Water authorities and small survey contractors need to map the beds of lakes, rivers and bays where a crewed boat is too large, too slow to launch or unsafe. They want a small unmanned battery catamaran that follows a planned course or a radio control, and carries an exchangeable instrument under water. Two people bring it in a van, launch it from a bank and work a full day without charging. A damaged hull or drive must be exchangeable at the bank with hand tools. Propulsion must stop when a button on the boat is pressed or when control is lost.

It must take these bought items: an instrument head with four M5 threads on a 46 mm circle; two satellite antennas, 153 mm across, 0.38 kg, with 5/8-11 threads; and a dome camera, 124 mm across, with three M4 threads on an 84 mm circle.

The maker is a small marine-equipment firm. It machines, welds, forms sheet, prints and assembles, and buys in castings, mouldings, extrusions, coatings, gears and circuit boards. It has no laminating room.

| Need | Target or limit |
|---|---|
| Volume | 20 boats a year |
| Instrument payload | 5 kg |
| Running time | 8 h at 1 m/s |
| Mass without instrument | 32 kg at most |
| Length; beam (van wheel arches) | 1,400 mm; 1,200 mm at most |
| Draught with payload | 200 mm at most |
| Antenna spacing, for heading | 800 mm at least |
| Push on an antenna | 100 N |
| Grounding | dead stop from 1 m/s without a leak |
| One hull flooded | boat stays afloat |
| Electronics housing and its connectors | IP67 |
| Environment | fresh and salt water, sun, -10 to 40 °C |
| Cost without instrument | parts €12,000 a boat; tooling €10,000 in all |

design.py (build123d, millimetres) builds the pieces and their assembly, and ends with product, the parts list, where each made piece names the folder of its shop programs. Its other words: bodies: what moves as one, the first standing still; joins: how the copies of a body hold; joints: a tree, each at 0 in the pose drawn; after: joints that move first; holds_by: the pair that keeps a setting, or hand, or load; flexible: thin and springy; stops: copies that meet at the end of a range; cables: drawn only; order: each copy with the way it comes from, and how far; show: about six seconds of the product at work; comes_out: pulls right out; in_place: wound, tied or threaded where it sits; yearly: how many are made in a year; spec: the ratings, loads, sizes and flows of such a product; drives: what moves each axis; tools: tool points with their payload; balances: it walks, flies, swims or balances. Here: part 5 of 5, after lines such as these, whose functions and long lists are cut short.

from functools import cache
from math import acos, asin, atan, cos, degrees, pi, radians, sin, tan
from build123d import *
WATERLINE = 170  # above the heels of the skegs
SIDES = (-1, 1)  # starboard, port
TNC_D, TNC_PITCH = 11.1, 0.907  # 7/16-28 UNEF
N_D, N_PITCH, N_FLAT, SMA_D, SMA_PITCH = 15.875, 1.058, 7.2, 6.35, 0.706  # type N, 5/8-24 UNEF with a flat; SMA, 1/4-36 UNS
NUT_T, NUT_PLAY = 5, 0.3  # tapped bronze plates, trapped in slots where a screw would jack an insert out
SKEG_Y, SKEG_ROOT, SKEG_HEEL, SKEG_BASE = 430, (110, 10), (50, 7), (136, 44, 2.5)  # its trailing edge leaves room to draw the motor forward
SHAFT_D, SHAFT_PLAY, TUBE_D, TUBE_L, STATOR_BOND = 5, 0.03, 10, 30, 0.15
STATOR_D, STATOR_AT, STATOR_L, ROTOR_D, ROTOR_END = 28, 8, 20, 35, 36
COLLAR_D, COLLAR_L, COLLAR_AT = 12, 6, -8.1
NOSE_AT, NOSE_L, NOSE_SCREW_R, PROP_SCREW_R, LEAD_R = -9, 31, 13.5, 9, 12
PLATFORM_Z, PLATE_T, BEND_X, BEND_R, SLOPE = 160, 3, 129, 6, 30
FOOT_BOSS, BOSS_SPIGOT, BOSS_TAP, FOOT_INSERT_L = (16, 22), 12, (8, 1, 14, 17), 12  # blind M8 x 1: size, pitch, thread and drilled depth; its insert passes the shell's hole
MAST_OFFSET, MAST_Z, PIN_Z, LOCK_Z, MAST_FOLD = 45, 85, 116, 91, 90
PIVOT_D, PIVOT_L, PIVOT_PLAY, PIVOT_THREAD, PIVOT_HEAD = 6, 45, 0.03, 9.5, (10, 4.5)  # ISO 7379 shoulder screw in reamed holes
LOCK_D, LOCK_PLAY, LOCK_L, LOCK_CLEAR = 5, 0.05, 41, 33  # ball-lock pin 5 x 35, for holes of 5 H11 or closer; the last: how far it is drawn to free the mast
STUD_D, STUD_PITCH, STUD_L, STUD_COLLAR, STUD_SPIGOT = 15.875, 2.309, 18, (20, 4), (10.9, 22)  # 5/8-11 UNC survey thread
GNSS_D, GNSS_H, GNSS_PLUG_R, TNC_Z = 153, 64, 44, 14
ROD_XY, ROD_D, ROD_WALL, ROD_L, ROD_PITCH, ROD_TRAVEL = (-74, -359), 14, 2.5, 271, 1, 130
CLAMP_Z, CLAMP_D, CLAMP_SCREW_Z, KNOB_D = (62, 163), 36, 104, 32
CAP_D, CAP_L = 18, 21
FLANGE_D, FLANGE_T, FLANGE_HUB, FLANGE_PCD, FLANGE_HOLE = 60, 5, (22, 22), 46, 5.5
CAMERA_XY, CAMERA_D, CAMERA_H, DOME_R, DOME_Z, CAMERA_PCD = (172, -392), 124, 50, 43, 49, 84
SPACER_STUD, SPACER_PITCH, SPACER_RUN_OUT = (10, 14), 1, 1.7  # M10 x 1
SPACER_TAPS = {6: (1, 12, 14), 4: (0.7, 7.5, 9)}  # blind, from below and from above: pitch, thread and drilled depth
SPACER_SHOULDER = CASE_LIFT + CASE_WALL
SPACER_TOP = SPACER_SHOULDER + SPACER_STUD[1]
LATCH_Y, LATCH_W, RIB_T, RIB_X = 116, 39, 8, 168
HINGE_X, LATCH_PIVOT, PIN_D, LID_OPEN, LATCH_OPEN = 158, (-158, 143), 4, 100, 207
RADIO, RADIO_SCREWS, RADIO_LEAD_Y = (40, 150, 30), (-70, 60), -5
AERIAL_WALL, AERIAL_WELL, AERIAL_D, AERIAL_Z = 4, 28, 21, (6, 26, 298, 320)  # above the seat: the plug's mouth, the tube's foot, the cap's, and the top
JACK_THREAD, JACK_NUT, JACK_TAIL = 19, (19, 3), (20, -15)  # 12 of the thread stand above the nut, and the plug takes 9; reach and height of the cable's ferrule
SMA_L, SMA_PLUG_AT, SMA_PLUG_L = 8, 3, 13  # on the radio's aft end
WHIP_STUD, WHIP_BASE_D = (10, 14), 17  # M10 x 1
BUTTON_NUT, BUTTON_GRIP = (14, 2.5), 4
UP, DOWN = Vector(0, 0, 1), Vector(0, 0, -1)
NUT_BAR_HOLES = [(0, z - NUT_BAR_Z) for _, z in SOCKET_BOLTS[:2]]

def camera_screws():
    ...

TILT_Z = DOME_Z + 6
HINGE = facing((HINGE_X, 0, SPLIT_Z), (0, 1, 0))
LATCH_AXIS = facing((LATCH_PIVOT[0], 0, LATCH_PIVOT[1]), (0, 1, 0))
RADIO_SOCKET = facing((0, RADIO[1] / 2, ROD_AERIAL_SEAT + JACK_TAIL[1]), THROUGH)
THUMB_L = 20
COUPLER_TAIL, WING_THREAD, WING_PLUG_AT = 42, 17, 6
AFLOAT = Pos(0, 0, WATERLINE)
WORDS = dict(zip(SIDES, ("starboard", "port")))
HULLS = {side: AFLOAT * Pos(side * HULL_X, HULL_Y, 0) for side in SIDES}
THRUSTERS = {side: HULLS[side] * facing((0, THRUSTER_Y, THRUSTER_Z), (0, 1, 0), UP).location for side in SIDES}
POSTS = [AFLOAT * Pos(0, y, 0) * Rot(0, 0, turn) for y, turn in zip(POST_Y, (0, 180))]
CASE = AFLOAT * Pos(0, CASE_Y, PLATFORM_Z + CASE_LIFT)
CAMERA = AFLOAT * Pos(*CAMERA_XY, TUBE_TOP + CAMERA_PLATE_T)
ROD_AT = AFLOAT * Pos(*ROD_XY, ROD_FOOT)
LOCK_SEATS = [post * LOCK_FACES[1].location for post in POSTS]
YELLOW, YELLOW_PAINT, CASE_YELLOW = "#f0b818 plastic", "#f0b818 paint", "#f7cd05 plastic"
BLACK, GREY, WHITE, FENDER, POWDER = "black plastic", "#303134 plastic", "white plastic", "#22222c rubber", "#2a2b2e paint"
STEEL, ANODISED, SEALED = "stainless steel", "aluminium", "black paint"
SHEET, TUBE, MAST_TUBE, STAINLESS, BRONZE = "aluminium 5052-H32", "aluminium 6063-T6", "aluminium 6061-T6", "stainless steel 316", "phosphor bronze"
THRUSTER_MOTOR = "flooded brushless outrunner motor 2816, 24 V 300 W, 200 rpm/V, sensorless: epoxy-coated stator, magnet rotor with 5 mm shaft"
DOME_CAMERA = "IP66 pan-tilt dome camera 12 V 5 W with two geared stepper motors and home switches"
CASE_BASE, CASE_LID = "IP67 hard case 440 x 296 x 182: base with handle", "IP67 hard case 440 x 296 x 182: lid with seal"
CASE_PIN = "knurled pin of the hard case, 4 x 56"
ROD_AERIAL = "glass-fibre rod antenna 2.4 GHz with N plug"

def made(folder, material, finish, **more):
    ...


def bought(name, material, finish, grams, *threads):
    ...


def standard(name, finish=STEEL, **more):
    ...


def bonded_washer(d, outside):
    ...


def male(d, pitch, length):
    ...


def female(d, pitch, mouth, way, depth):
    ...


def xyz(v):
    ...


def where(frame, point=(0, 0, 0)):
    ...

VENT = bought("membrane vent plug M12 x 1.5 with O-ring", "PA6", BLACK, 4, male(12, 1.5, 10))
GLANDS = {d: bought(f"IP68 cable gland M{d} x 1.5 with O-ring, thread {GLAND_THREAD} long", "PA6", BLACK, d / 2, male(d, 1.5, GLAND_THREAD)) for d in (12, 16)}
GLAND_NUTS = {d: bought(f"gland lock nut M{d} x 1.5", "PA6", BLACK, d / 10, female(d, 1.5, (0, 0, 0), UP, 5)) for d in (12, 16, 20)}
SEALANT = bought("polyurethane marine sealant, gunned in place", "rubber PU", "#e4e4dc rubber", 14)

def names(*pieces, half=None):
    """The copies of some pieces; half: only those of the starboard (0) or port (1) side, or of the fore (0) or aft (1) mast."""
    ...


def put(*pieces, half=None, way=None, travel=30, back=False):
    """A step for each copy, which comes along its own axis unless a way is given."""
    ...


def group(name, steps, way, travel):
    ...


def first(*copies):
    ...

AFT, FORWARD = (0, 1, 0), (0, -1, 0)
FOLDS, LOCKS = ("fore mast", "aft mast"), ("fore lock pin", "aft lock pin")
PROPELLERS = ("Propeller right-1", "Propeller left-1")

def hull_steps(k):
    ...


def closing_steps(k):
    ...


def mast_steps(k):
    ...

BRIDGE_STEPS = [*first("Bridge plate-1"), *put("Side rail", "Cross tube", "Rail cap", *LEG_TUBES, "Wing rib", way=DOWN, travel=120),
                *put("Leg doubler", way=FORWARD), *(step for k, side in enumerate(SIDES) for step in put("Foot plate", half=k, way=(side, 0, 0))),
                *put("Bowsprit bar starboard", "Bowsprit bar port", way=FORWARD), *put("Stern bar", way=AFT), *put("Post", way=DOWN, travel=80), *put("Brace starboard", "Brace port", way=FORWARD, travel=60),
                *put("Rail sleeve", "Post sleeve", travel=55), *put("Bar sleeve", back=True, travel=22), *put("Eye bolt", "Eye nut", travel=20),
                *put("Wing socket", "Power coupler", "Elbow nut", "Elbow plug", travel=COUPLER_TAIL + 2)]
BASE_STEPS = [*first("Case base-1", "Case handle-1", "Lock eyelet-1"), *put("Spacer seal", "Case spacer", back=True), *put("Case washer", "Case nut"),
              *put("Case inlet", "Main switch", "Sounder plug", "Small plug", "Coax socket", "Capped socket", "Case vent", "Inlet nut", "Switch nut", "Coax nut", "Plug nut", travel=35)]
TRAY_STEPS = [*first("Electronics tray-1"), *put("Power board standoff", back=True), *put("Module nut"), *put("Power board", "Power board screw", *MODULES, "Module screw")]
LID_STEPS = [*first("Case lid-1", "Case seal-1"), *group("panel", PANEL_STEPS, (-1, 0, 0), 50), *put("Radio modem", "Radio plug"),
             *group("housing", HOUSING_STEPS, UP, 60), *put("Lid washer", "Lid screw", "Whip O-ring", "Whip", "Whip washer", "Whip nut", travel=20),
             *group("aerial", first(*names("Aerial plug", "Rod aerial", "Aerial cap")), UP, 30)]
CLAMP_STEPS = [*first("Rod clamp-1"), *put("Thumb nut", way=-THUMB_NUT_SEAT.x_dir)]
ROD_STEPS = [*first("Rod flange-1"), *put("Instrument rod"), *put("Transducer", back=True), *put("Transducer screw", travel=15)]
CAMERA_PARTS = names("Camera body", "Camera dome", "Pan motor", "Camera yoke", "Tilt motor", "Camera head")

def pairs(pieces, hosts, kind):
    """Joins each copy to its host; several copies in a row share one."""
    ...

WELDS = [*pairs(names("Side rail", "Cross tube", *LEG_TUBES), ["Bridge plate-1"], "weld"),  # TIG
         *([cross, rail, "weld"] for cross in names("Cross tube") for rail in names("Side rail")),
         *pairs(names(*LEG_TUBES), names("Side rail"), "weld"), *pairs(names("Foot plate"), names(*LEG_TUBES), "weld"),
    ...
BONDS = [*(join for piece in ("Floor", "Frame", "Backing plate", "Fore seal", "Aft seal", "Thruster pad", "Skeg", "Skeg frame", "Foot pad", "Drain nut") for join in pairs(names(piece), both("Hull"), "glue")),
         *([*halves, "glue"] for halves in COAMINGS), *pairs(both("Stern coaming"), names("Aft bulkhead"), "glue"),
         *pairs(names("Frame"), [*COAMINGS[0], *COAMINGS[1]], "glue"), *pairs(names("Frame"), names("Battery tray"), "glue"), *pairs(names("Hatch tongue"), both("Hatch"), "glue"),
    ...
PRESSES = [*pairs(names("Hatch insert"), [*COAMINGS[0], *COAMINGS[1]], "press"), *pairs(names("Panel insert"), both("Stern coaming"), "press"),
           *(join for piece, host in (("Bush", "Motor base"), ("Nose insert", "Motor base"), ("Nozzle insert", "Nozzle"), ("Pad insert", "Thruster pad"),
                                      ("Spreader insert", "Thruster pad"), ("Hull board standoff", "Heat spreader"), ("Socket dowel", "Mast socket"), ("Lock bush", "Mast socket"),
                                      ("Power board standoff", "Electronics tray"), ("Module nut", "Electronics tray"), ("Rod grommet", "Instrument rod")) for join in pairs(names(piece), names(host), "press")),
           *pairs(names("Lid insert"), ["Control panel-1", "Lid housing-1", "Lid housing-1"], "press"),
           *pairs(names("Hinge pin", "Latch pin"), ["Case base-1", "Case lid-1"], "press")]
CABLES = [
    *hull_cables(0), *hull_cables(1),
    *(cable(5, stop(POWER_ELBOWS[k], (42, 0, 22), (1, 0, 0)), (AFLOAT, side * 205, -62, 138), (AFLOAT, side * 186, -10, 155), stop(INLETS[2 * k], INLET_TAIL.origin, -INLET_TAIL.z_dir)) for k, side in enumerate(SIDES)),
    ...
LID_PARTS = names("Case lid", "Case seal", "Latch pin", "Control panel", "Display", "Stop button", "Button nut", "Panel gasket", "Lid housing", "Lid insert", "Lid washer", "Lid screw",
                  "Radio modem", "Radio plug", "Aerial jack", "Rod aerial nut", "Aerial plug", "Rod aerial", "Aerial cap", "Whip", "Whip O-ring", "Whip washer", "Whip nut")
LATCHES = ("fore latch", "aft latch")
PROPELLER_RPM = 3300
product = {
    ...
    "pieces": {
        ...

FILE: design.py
        "Hatch rail": bought("hollow half-round EPDM fender strip 22 x 12, 706 long", "rubber EPDM", FENDER, 120),
        "Quarter rail": bought("hollow half-round EPDM fender strip 22 x 12, 115 long", "rubber EPDM", FENDER, 20),
        "Stern rail": bought("hollow half-round EPDM fender strip 22 x 12, 126 long", "rubber EPDM", FENDER, 22),
        "Fore bulkhead": made("fore_bulkhead", "ABS", "light grey plastic"),
        "Aft bulkhead": made("aft_bulkhead", "ABS", "light grey plastic"),
        "Fore seal": SEALANT,
        "Aft seal": SEALANT,
        "Floor": made("floor", "ABS", "light grey plastic"),
        "Frame": made("frame", "ABS", "light grey plastic"),
        "Bow foam": bought("two-part polyurethane resin, poured to a closed-cell buoyancy foam of 32 kg/m3", "polyurethane resin", "#e8dfb8 plastic", 82),
        "Bay foam": bought("closed-cell EPP buoyancy foam block 90 x 237 x 120, 20 kg/m3", "foam", "#e8dfb8 plastic", 52),
        "Aft foam": bought("closed-cell EPP buoyancy foam block 90 x 175 x 140, 20 kg/m3", "foam", "#e8dfb8 plastic", 45),
        "Stern foam": bought("closed-cell EPP buoyancy foam block 112 x 88 x 70, 20 kg/m3", "foam", "#e8dfb8 plastic", 14),
        "Pack foam": bought("closed-cell EPP buoyancy foam block 52 x 155 x 140, 20 kg/m3", "foam", "#e8dfb8 plastic", 23),
        "Side foam": bought("closed-cell EPP buoyancy foam block 24 x 100 x 140, 20 kg/m3", "foam", "#e8dfb8 plastic", 7),
        "Top foam": bought("closed-cell EPP buoyancy foam block 90 x 230 x 20, 20 kg/m3", "foam", "#e8dfb8 plastic", 9),
        "Skeg": made("skeg", "PA12", SEALED),
        "Skeg frame": made("skeg_frame", "PA12", SEALED),
        "Battery tray": made("battery_tray", SHEET, "aluminium"),
        "Battery": bought("sealed lithium-ion battery 6S5P 22.2 V 25 Ah 555 Wh with protection board, thermistor, handle, charging socket and two keyed outlets, with a 25 A and a 7.5 A fuse", "ABS", "#2456a8 plastic", 2500),
        "Battery strap": {**bought("webbing strap, polyester band 25 x 1.2 with cam buckle", "fabric", "black fabric", 22), "flexible": True},
        "Backing plate": made("backing_plate", SHEET, ANODISED),
        "Foot boss": made("foot_boss", "aluminium 6061-T6", ANODISED),
        "Foot insert": bought("solid threaded insert, M6 inside, M8 x 1 outside, 12 long, A4", STAINLESS, STEEL, 2, male(*BOSS_TAP[:2], FOOT_INSERT_L), female(6, 1, (0, 0, 0), DOWN, FOOT_INSERT_L)),
        "Foot pad": made("foot_pad", "ASA", BLACK),
        "Foot plate": made("foot_plate", SHEET, POWDER),
        "Foot washer": standard("ISO7089 M6"),
        "Foot screw": standard("ISO4762 M6x25"),
        "Hull gland": GLANDS[12],
        "Lead socket": bought("IP68 keyed panel socket M20 with short elbow plug, 3 poles 20 A", "PA6", BLACK, 32, male(20, 1.5, 12)),
        "Signal gland": GLANDS[12],
        "Main gland": GLANDS[16],
        "Hull vent": VENT,
        "Bulkhead vent": VENT,
        "Drain plug": bought("drain plug M12 x 1.5 with O-ring", "PA6", BLACK, 4, male(12, 1.5, 10)),
        "Hull gland nut": GLAND_NUTS[12],
        "Signal gland nut": GLAND_NUTS[12],
        "Hull vent nut": GLAND_NUTS[12],
        "Bulkhead vent nut": GLAND_NUTS[12],
        "Drain nut": standard("ISO4035 M12x1.5"),
        "Main gland nut": GLAND_NUTS[16],
        "Lead nut": GLAND_NUTS[20],
        "Nozzle": made("nozzle", "PA12", BLACK),
        "Motor base": made("motor_base", "PA12", BLACK),
        "Nose cone": made("nose_cone", "PA12", BLACK),
        "Propeller right": made("propeller_right", "PA12", "#4f7fd9 plastic"),
        "Propeller left": made("propeller_left", "PA12", "#4f7fd9 plastic"),
        "Stator": bought(THRUSTER_MOTOR, "electrical steel M270-35A", "copper", 55),
        "Rotor": bought(THRUSTER_MOTOR, "stainless steel 316", STEEL, 70,
                        *(female(3, 0.5, (0, s * PROP_SCREW_R, ROTOR_END), DOWN, 4) for s in SIDES)),
        "Bush": made("bush", "acetal (POM)", "white plastic"),
        "Thrust washer": standard("ISO7089 M5"),
        "Collar": made("collar", STAINLESS, STEEL, threads=[female(3, 0.5, (-COLLAR_D / 2, 0, COLLAR_L / 2), (1, 0, 0), 3.5)]),
        "Collar screw": standard("ISO4026 M3x4"),
        "Propeller screw": standard("ISO7380 M3x6"),
        "Arm screw": standard("TAPPING 2.9x9.5"),
        "Nose insert": standard("INSERT M3x6", "brass"),
        "Nose screw": standard("ISO4762 M3x12"),
        "Nozzle insert": standard("INSERT M3x6", "brass"),
        "Nozzle screw": standard("ISO4762 M3x10"),
        "Thruster bracket": made("thruster_bracket", "PA12", BLACK),
        "Thruster pad": made("thruster_pad", "PA12", SEALED),
        "Pad insert": standard("INSERT M5x8", "brass"),
        "Bracket washer": standard("ISO7089 M5"),
        "Bracket screw": standard("ISO4762 M5x16"),
        "Heat spreader": made("heat_spreader", SHEET, "aluminium"),
        "Spreader insert": standard("INSERT M4x6", "brass"),
        "Spreader screw": standard("ISO7380 M4x10"),
        "Hull board standoff": standard("STANDOFF M3x8"),
        "Hull board": made("hull_board", "FR4", "green plastic"),
        "Hull board screw": standard("ISO7380 M3x6"),
        "Speed controller": bought("potted reversing brushless speed controller 50 V 30 A with settable current limits", "aluminium 6063-T6", "#b02020 paint", 45),
        "Bridge plate": made("bridge_plate", SHEET, POWDER),
        "Side rail": made("side_rail", TUBE, POWDER),
        "Cross tube": made("cross_tube", TUBE, POWDER),
        "Fore leg starboard": made("fore_leg_starboard", TUBE, POWDER),
        "Fore leg port": made("fore_leg_port", TUBE, POWDER),
        "Aft leg starboard": made("aft_leg_starboard", TUBE, POWDER),
        "Aft leg port": made("aft_leg_port", TUBE, POWDER),
        "Bowsprit bar starboard": made("bowsprit_bar_starboard", TUBE, POWDER),
        "Bowsprit bar port": made("bowsprit_bar_port", TUBE, POWDER),
        "Brace starboard": made("brace_starboard", TUBE, POWDER),
        "Brace port": made("brace_port", TUBE, POWDER),
        "Stern bar": made("stern_bar", TUBE, POWDER),
        "Post": made("post", TUBE, POWDER),
        "Wing rib": made("wing_rib", TUBE, POWDER),
        "Leg doubler": made("leg_doubler", SHEET, POWDER),
        "Rail cap": made("rail_cap", SHEET, POWDER),
        "Rail sleeve": made("rail_sleeve", TUBE, POWDER),
        "Post sleeve": made("post_sleeve", TUBE, POWDER),
        "Bar sleeve": made("bar_sleeve", TUBE, POWDER),
        "Eye bolt": bought("eye bolt M6 x 13, A4", STAINLESS, STEEL, 16, male(6, 1, 13)),
        "Eye nut": standard("ISO7040 M6"),
        "Power coupler": bought("IP68 keyed bulkhead coupler M16 with an elbow plug and a straight plug, 2 poles 10 A", "PA6", BLACK, 38, male(16, 1.5, 13)),
        "Wing socket": bought("IP68 keyed panel socket M16, 4 poles 10 A, moulded onto its cable at a right angle", "PA6", BLACK, 14, male(16, 1.5, WING_THREAD)),
        "Elbow plug": bought("IP68 keyed elbow plug M16, 4 poles 10 A", "PA6", BLACK, 19, female(16, 1.5, (0, 0, WING_PLUG_AT), UP, WING_THREAD - PLATE_T - WING_PLUG_AT)),
        "Elbow nut": GLAND_NUTS[16],
        "Mast socket": made("mast_socket", "PA12", GREY),
        "Nut bar": made("nut_bar", BRONZE, "bronze", threads=[female(5, 0.8, at, UP, NUT_T) for at in NUT_BAR_HOLES]),
        "Keeper screw": standard("TAPPING 2.9x9.5"),
        "Socket dowel": standard("ISO2338 6x16", material=STAINLESS),
        "Lock bush": made("lock_bush", STAINLESS, STEEL),
        "Socket screw": standard("ISO7380 M5x40"),
        "Fore mast": made("fore_mast", MAST_TUBE, ANODISED),
        "Aft mast": made("aft_mast", MAST_TUBE, ANODISED),
        "Mast bolt": bought("shoulder screw ISO 7379, 6 x 45, M5, A4", STAINLESS, STEEL, 14, {**male(5, 0.8, PIVOT_L + PIVOT_THREAD), "from": [0, 0, -PIVOT_L]}),
        "Mast washer": standard("ISO7089 M5"),
        "Mast nut": standard("ISO7040 M5"),
        "Lock pin": bought("ball-lock pin 5 x 35 with wire ring", STAINLESS, STEEL, 20),
        "Thumb nut": made("thumb_nut", BRONZE, "bronze", threads=[female(5, 0.8, (0, 0, 0), UP, NUT_T)]),
        "Thumb screw": bought("star knob 32 with A4 screw M5 x 20", "PA6", BLACK, 12, male(5, 0.8, THUMB_L)),
        "Mast stud": made("mast_stud", "aluminium 6061-T6", ANODISED,
                          threads=[{"male": True, "d": STUD_D, "pitch": STUD_PITCH, "from": [0, 0, STUD_COLLAR[1] + STUD_L], "to": [0, 0, STUD_COLLAR[1] + 4]}]),
        "GNSS antenna": bought("multi-band GNSS survey antenna, 5/8-11 mount, TNC socket", "ASA", WHITE, 380, female(STUD_D, STUD_PITCH, (0, 0, 0), UP, STUD_L + 2),
                               {**female(TNC_D, TNC_PITCH, (GNSS_PLUG_R, 0, TNC_Z), UP, 6), "male": True}),
        "Coax plug": bought("TNC cable plug, 50 ohm", "brass C360", "chrome", 14, female(TNC_D, TNC_PITCH, (0, 0, -5), UP, 5)),
        "Rod clamp": made("rod_clamp", "PA12", GREY),
        "Clamp screw": standard("ISO7380 M5x55", "blackened steel", material=STAINLESS),
        "Clamp washer": standard("ISO7089 M5", "blackened steel", material=STAINLESS),
        "Clamp bolt": standard("ISO7380 M5x35", "blackened steel", material=STAINLESS),
        "Clamp nut": standard("ISO7040 M5"),
        "Cable clip": bought("nylon P-clip for 6 mm cable", "PA6", BLACK, 1),
        "Clip screw": standard("ISO7380 M5x30"),
        "Clip nut": standard("ISO7040 M5"),
        "Cable tie": {**bought("nylon cable tie 3.6 wide, UV-stabilised", "PA6", "light grey plastic", 0.3), "flexible": True},
        "Instrument rod": made("instrument_rod", STAINLESS, STEEL,
                               threads=[{"male": True, "d": ROD_D, "pitch": ROD_PITCH, "from": [0, 0, a], "to": [0, 0, b]} for a, b in ((0, FLANGE_HUB[1] + 2), (ROD_L, ROD_L - CAP_L))]),
        "Rod cap": made("rod_cap", STAINLESS, STEEL, threads=[female(ROD_D, ROD_PITCH, (0, 0, 0), UP, CAP_L)]),
        "Rod flange": made("rod_flange", STAINLESS, STEEL, threads=[female(ROD_D, ROD_PITCH, (0, 0, 0), UP, FLANGE_HUB[1])]),
        "Rod grommet": bought("split rubber cable grommet for a 9 bore and 6 cable", "rubber EPDM", "black rubber", 1),
        "Transducer": bought("echo sounder transducer 200 kHz, potted, with wet-mate plug", "PVC", BLACK, 320,
                             *(female(5, 0.8, (Rot(0, 0, 45 + 90 * k) * Pos(FLANGE_PCD / 2, 0, 0)).position, DOWN, 12) for k in range(4))),
        "Transducer screw": standard("ISO7380 M5x12"),
        "Camera plate": made("camera_plate", SHEET, POWDER),
        "Camera rib": made("camera_rib", TUBE, POWDER),
        "Camera plate screw": standard("ISO10642 M5x35"),
        "Camera plate nut": standard("ISO7040 M5"),
        "Camera body": bought(DOME_CAMERA, "PC", WHITE, 230, *(female(4, 0.7, (x - CAMERA_XY[0], y - CAMERA_XY[1], 0), UP, 7) for x, y in camera_screws())),
        "Camera dome": bought(DOME_CAMERA, "PC", "#14161c glossy plastic", 28),
        "Pan motor": bought(DOME_CAMERA, "steel DC01", "zinc steel", 45),
        "Camera yoke": bought(DOME_CAMERA, "PC", BLACK, 14),
        "Tilt motor": bought(DOME_CAMERA, "steel DC01", "zinc steel", 18),
        "Camera head": bought(DOME_CAMERA, "PC", BLACK, 60),
        "Camera screw": standard("ISO7380 M4x12"),
        "Case base": bought(CASE_BASE, "PP", CASE_YELLOW, 1380),
        "Case handle": bought(CASE_BASE, "PP", BLACK, 90),
        "Lock eyelet": bought(CASE_BASE, "stainless steel 304", STEEL, 3),
        "Case lid": bought(CASE_LID, "PP", CASE_YELLOW, 910),
        "Case seal": bought(CASE_LID, "rubber EPDM", "black rubber", 20),
        "Case latch": bought("latch of the hard case, 39 wide", "PA6", BLACK, 40),
        "Latch pin": bought(CASE_PIN, "stainless steel 304", STEEL, 6),
        "Hinge pin": bought(CASE_PIN, "stainless steel 304", STEEL, 6),
        "Case spacer": made("spacer", "aluminium 6061-T6", ANODISED,
                            threads=[{"male": True, "d": SPACER_STUD[0], "pitch": SPACER_PITCH, "from": [0, 0, SPACER_TOP], "to": [0, 0, SPACER_SHOULDER + SPACER_RUN_OUT]},
                                     female(6, 1, (0, 0, 0), UP, SPACER_TAPS[6][1]), female(4, 0.7, (0, 0, SPACER_TOP), DOWN, SPACER_TAPS[4][1])]),
        "Spacer seal": bought("EPDM sealing washer 12 x 17 x 2.5, 60 Shore A", "rubber EPDM", "black rubber", 0.4),
        "Case washer": standard("ISO7089 M10"),
        "Electronics tray": made("electronics_tray", SHEET, "aluminium"),
        "Tray screw": standard("ISO7380 M4x8"),
        "Rail washer": standard("ISO7089 M6"),
        "Case bolt": standard("ISO4762 M6x65"),
        "Case nut": standard("ISO4035 M10x1"),
        "Case inlet": bought("IP68 keyed panel socket M16 with short elbow plug, 4 poles 10 A", "PA6", BLACK, 24, male(16, 1.5, 12)),
        "Main switch": bought("IP67 latching main switch 36 V 10 A, M16", "PA6", BLACK, 22, male(16, 1.5, 14)),
        "Sounder plug": bought("IP68 keyed panel socket M16 with plug, 8 poles", "aluminium 6061-T6", "#3a3424 paint", 45, male(16, 1.5, 12)),
        "Small plug": bought("IP68 keyed panel socket M12 with plug, 8 poles, for 12 V and Ethernet", "brass C360", "#55504a paint", 26, male(12, 1.5, 12)),
        "Coax socket": bought("IP68 TNC bulkhead jack, 50 ohm, with O-ring and cable plug", "brass C360", "brass", 26, male(TNC_D, TNC_PITCH, 12)),
        "Coax nut": bought("panel nut 7/16-28 of the TNC jack", "brass C360", "chrome", 2, female(TNC_D, TNC_PITCH, (0, 0, 0), UP, 3)),
        "Capped socket": bought("IP68 panel socket M12 with cap, for a second instrument", "brass C360", "#55504a paint", 16, male(12, 1.5, 12)),
        "Case vent": VENT,
        "Inlet nut": GLAND_NUTS[16],
        "Switch nut": GLAND_NUTS[16],
        "Plug nut": GLAND_NUTS[12],
        "Sounder unit": bought("echo sounder transceiver 12 V 6 W", "ABS", "dark grey paint", 220),
        "Ethernet switch": bought("Ethernet switch, 12 V 2 W", "ABS", "#33507a paint", 70),
        "Autopilot": bought("autopilot with inertial sensor, watchdog output and four analogue inputs, 5 V 2 W", "ABS", "#d8681c paint", 75),
        "Computer": bought("single-board logging computer in its case, 5 V 5 W", "ABS", BLACK, 150),
        "RTK receiver": bought("dual-antenna RTK GNSS receiver 5 V 1.5 W", "ABS", "light grey paint", 70),
        "Control receiver": bought("radio control receiver 868 MHz, 5 V 0.5 W", "ABS", BLACK, 18),
        "Module nut": standard("CLINCH M3"),
        "Module screw": standard("ISO7380 M3x8"),
        "Power board standoff": standard("STANDOFF M3x8"),
        "Power board": made("power_board", "FR4", "green plastic"),
        "Power board screw": standard("ISO7380 M3x6"),
        "Control panel": made("control_panel", "PA12", SEALED),
        "Display": bought("potted two-channel voltmeter display 8 to 30 V, 0.2 W", "PC", "#0fa37f plastic", 14),
        "Stop button": bought("IP67 latching stop push button M12, 36 V 2 A, normally closed", "PA6", BLACK, 6, male(12, 0.75, 11)),
        "Button nut": bought("panel nut M12 x 0.75 of the stop button", "brass C360", "chrome", 1, female(12, 0.75, (0, 0, 0), UP, BUTTON_NUT[1])),
        "Panel gasket": made("panel_gasket", "foam", "black rubber"),
        "Lid housing": made("lid_housing", "PA12", GREY),
        "Lid insert": standard("INSERT M4x6", "brass"),
        "Lid washer": bonded_washer(4, 10),
        "Lid screw": standard("ISO7380 M4x12"),
        "Radio modem": bought("IP67 broadband radio modem 12 V 6 W with finned case, base seal and SMA socket", "aluminium 6063-T6", "black paint", 240,
                              *(female(4, 0.7, (0, y - RADIO_LEAD_Y, 0), UP, 9) for y in RADIO_SCREWS),
                              {**female(SMA_D, SMA_PITCH, RADIO_SOCKET.origin, AFT, SMA_L), "male": True}),
        "Radio plug": bought("IP67 SMA cable plug, 50 ohm", "brass C360", "brass", 3, female(SMA_D, SMA_PITCH, (0, 0, 0), UP, SMA_L - SMA_PLUG_AT)),
        "Aerial jack": bought("IP67 right-angle N bulkhead jack, 50 ohm, rear mount, for RG316", "brass C360", "chrome", 38,
                              {**female(N_D, N_PITCH, (0, 0, -AERIAL_WALL), UP, JACK_THREAD), "male": True}),
        "Aerial plug": bought(ROD_AERIAL, "brass C360", "chrome", 35, female(N_D, N_PITCH, (0, 0, AERIAL_Z[0]), UP, JACK_THREAD - AERIAL_WALL - AERIAL_Z[0])),
        "Rod aerial": bought(ROD_AERIAL, "PVC", "#b4b4ae plastic", 70),
        "Aerial cap": bought(ROD_AERIAL, "aluminium 6061-T6", ANODISED, 5),
        "Rod aerial nut": bought("panel nut 5/8-24 of the N jack", "brass C360", "chrome", 3, female(N_D, N_PITCH, (0, 0, 0), UP, JACK_NUT[1])),
        "Whip": bought("IP67 whip antenna 868 MHz with M10 x 1 bulkhead base, grooved for an O-ring", "PVC", BLACK, 35, male(WHIP_STUD[0], 1, WHIP_STUD[1])),
        "Whip O-ring": standard("ORING 11x1.5", "black rubber", material="rubber EPDM"),
        "Whip washer": standard("ISO7089 M10"),
        "Whip nut": standard("ISO4035 M10x1"),
    },
    "bodies": {
        "boat": ["Bridge plate-1"],
        **{f"{WORDS[side]} rotor": [PROPELLERS[k], *names("Rotor", "Collar", "Collar screw", "Thrust washer", "Propeller screw", half=k)] for k, side in enumerate(SIDES)},
        "camera yoke": ["Camera yoke-1", "Tilt motor-1"],
        "camera head": ["Camera head-1"],
        "rod": names("Instrument rod", "Rod cap", "Rod grommet", "Rod flange", "Transducer", "Transducer screw"),
        "lid": LID_PARTS,
        **{name: [copy] for name, copy in zip(LATCHES, names("Case latch"))},
        **{name: [f"{name.capitalize()}-1", *names("Mast stud", "GNSS antenna", "Coax plug", half=k)] for k, name in enumerate(FOLDS)},
        **{name: [copy] for name, copy in zip(LOCKS, names("Lock pin"))},
    },
    "joins": [*WELDS, *BONDS, *PRESSES,
              *pairs(names("Battery strap"), names("Battery"), "tie"), *pairs(names("Battery strap"), names("Battery tray"), "tie")],
    "joints": [
        *({"name": f"{WORDS[side]} propeller", "type": "hinge", "on": "boat", "moves": f"{WORDS[side]} rotor", "at": where(THRUSTERS[side], (0, 0, TUBE_L / 2)), "axis": FORWARD} for side in SIDES),
        {"name": "camera pan", "type": "hinge", "on": "boat", "moves": "camera yoke", "at": where(CAMERA, (0, 0, 22)), "axis": [0, 0, 1], "range": [-175, 175]},
        {"name": "camera tilt", "type": "hinge", "on": "camera yoke", "moves": "camera head", "at": where(CAMERA, (0, 0, TILT_Z)), "axis": [-1, 0, 0], "range": [0, 90]},
        {"name": "instrument rod", "type": "slide", "on": "boat", "moves": "rod", "at": where(AFLOAT, (*ROD_XY, CLAMP_SCREW_Z)), "axis": [0, 0, 1], "range": [0, ROD_TRAVEL],
         "holds_by": ["Thumb screw-1", "Instrument rod-1"]},  # with the screw slack the rod also turns, to aim its instrument
        {"name": "case lid", "type": "hinge", "on": "boat", "moves": "lid", "at": where(CASE, HINGE.origin), "axis": AFT, "range": [0, LID_OPEN], "after": dict.fromkeys(LATCHES, 45), "holds_by": "hand"},
        *({"name": name, "type": "hinge", "on": "lid", "moves": name, "at": where(CASE, LATCH_AXIS.offset(s * LATCH_Y).origin), "axis": AFT, "range": [0, LATCH_OPEN], "holds_by": "hand"} for name, s in zip(LATCHES, SIDES)),
        *({"name": name, "type": "slide", "on": "boat", "moves": name, "at": where(seat), "axis": xyz(Plane(seat).z_dir), "range": [0, LOCK_L - LOCK_D], "comes_out": True} for name, seat in zip(LOCKS, LOCK_SEATS)),
        *({"name": name, "type": "hinge", "on": "boat", "moves": name, "at": where(POSTS[k], (0, -MAST_OFFSET, PIN_Z)), "axis": xyz(Plane(POSTS[k]).x_dir), "range": [0, MAST_FOLD],
           "after": {LOCKS[k]: LOCK_CLEAR}, "holds_by": [f"Lock pin-{k + 1}", f"{name.capitalize()}-1"]} for k, name in enumerate(FOLDS)),
    ],
    "stops": [{"joint": "instrument rod", "at": 0, "between": ["Rod cap-1", "Rod clamp-1"]}, {"joint": "instrument rod", "at": ROD_TRAVEL, "between": ["Rod flange-1", "Rod clamp-1"]},
              {"joint": "case lid", "at": LID_OPEN, "between": ["Case lid-1", "Case base-1"]},
              *({"joint": name, "at": MAST_FOLD, "between": [f"{name.capitalize()}-1", f"Mast socket-{k + 1}"]} for k, name in enumerate(FOLDS)),
              *({"joint": name, "at": 0, "between": [f"Lock pin-{k + 1}", f"Lock bush-{2 * k + 2}"]} for k, name in enumerate(LOCKS))],
    "drives": [
        *({"joint": f"{WORDS[side]} propeller", "by": names("Stator", "Rotor", half=k), "rated": 0.4, "peak": 0.9, "speed": 6 * PROPELLER_RPM, "brake": False} for k, side in enumerate(SIDES)),
        {"joint": "camera pan", "by": ["Pan motor-1", "Camera yoke-1"], "rated": 0.06, "peak": 0.09, "speed": 60, "brake": False},
        {"joint": "camera tilt", "by": ["Tilt motor-1", "Camera head-1"], "rated": 0.03, "peak": 0.045, "speed": 50, "brake": False},
    ],
    "tools": [{"on": "Rod flange-1", "at": where(ROD_AT), "payload_kg": 5}],
    "balances": True,
    "cables": CABLES,
    "order": [
        *BRIDGE_STEPS,
        *(step for k, side in enumerate(SIDES) for step in (*group(f"{WORDS[side]} hull", hull_steps(k), (side, 0, 0), 60), *put("Foot washer", "Foot screw", half=k, travel=27))),
        *group("clamp", CLAMP_STEPS, (-0.5, 0.87, 0), 70), *put("Clamp screw", travel=57), *put("Clamp washer", "Clamp bolt", "Clamp nut", travel=37),
        *put("Clip screw", "Cable clip", "Clip nut", travel=32),
        *group("instrument", ROD_STEPS, DOWN, 140), *put("Rod cap", "Rod grommet", "Thumb screw"),
        *group("case", BASE_STEPS, UP, 30), *put("Rail washer", "Case bolt", travel=67), *group("tray", TRAY_STEPS, UP, 130), *put("Tray screw", travel=130),
        *group("lid", LID_STEPS, UP, 40), *put("Case latch", way=(-1, 0, 0)),
        *put("Hinge pin", "Latch pin", half=0, back=True, travel=60), *put("Hinge pin", "Latch pin", half=1, travel=60),
        *group("camera", [*first(*CAMERA_PARTS), *group("camera plate", [*first("Camera plate-1"), *put("Camera rib")], DOWN, 30), *put("Camera screw")], UP, 40),
        *put("Camera plate screw", "Camera plate nut", travel=40), *({"put": [tie], "in_place": "tied"} for tie in names("Cable tie")),
        *mast_steps(0), *mast_steps(1), *closing_steps(0), *closing_steps(1),
    ],
    "show": [
        {"move": {"instrument rod": ROD_TRAVEL}, "seconds": 0.8},
        {"move": {"instrument rod": 0, "camera pan": -120, "camera tilt": 45}, "seconds": 1.2},
        {"move": {"starboard propeller": 1800, "port propeller": -1800, "camera pan": 120, "camera tilt": 10}, "seconds": 2.5, "steady": True},
        {"move": {"starboard propeller": 2880, "port propeller": -1080, "camera pan": 0, "camera tilt": 0}, "seconds": 1.5, "steady": True},
    ],
    "spec": {"grams": 25000,
             "volts": 22.2, "watts": 110, "run_hours": 8, "use": "boat, outdoor, wet", "celsius": [-10, 40],
             "ip": 67,  # of the case and its connectors; the camera is IP66
             "loads": [{"on": "Nozzle-2", "newtons": 50, "way": FORWARD},  # full thrust
                       {"on": "Skeg-2", "newtons": 2300, "way": AFT, "at": where(HULLS[1], (0, SKEG_Y - SKEG_HEEL[0] / 2, -WATERLINE))}]},  # grounding at 1 m/s: a blow of 16 ms, which the boat's own mass takes up
}
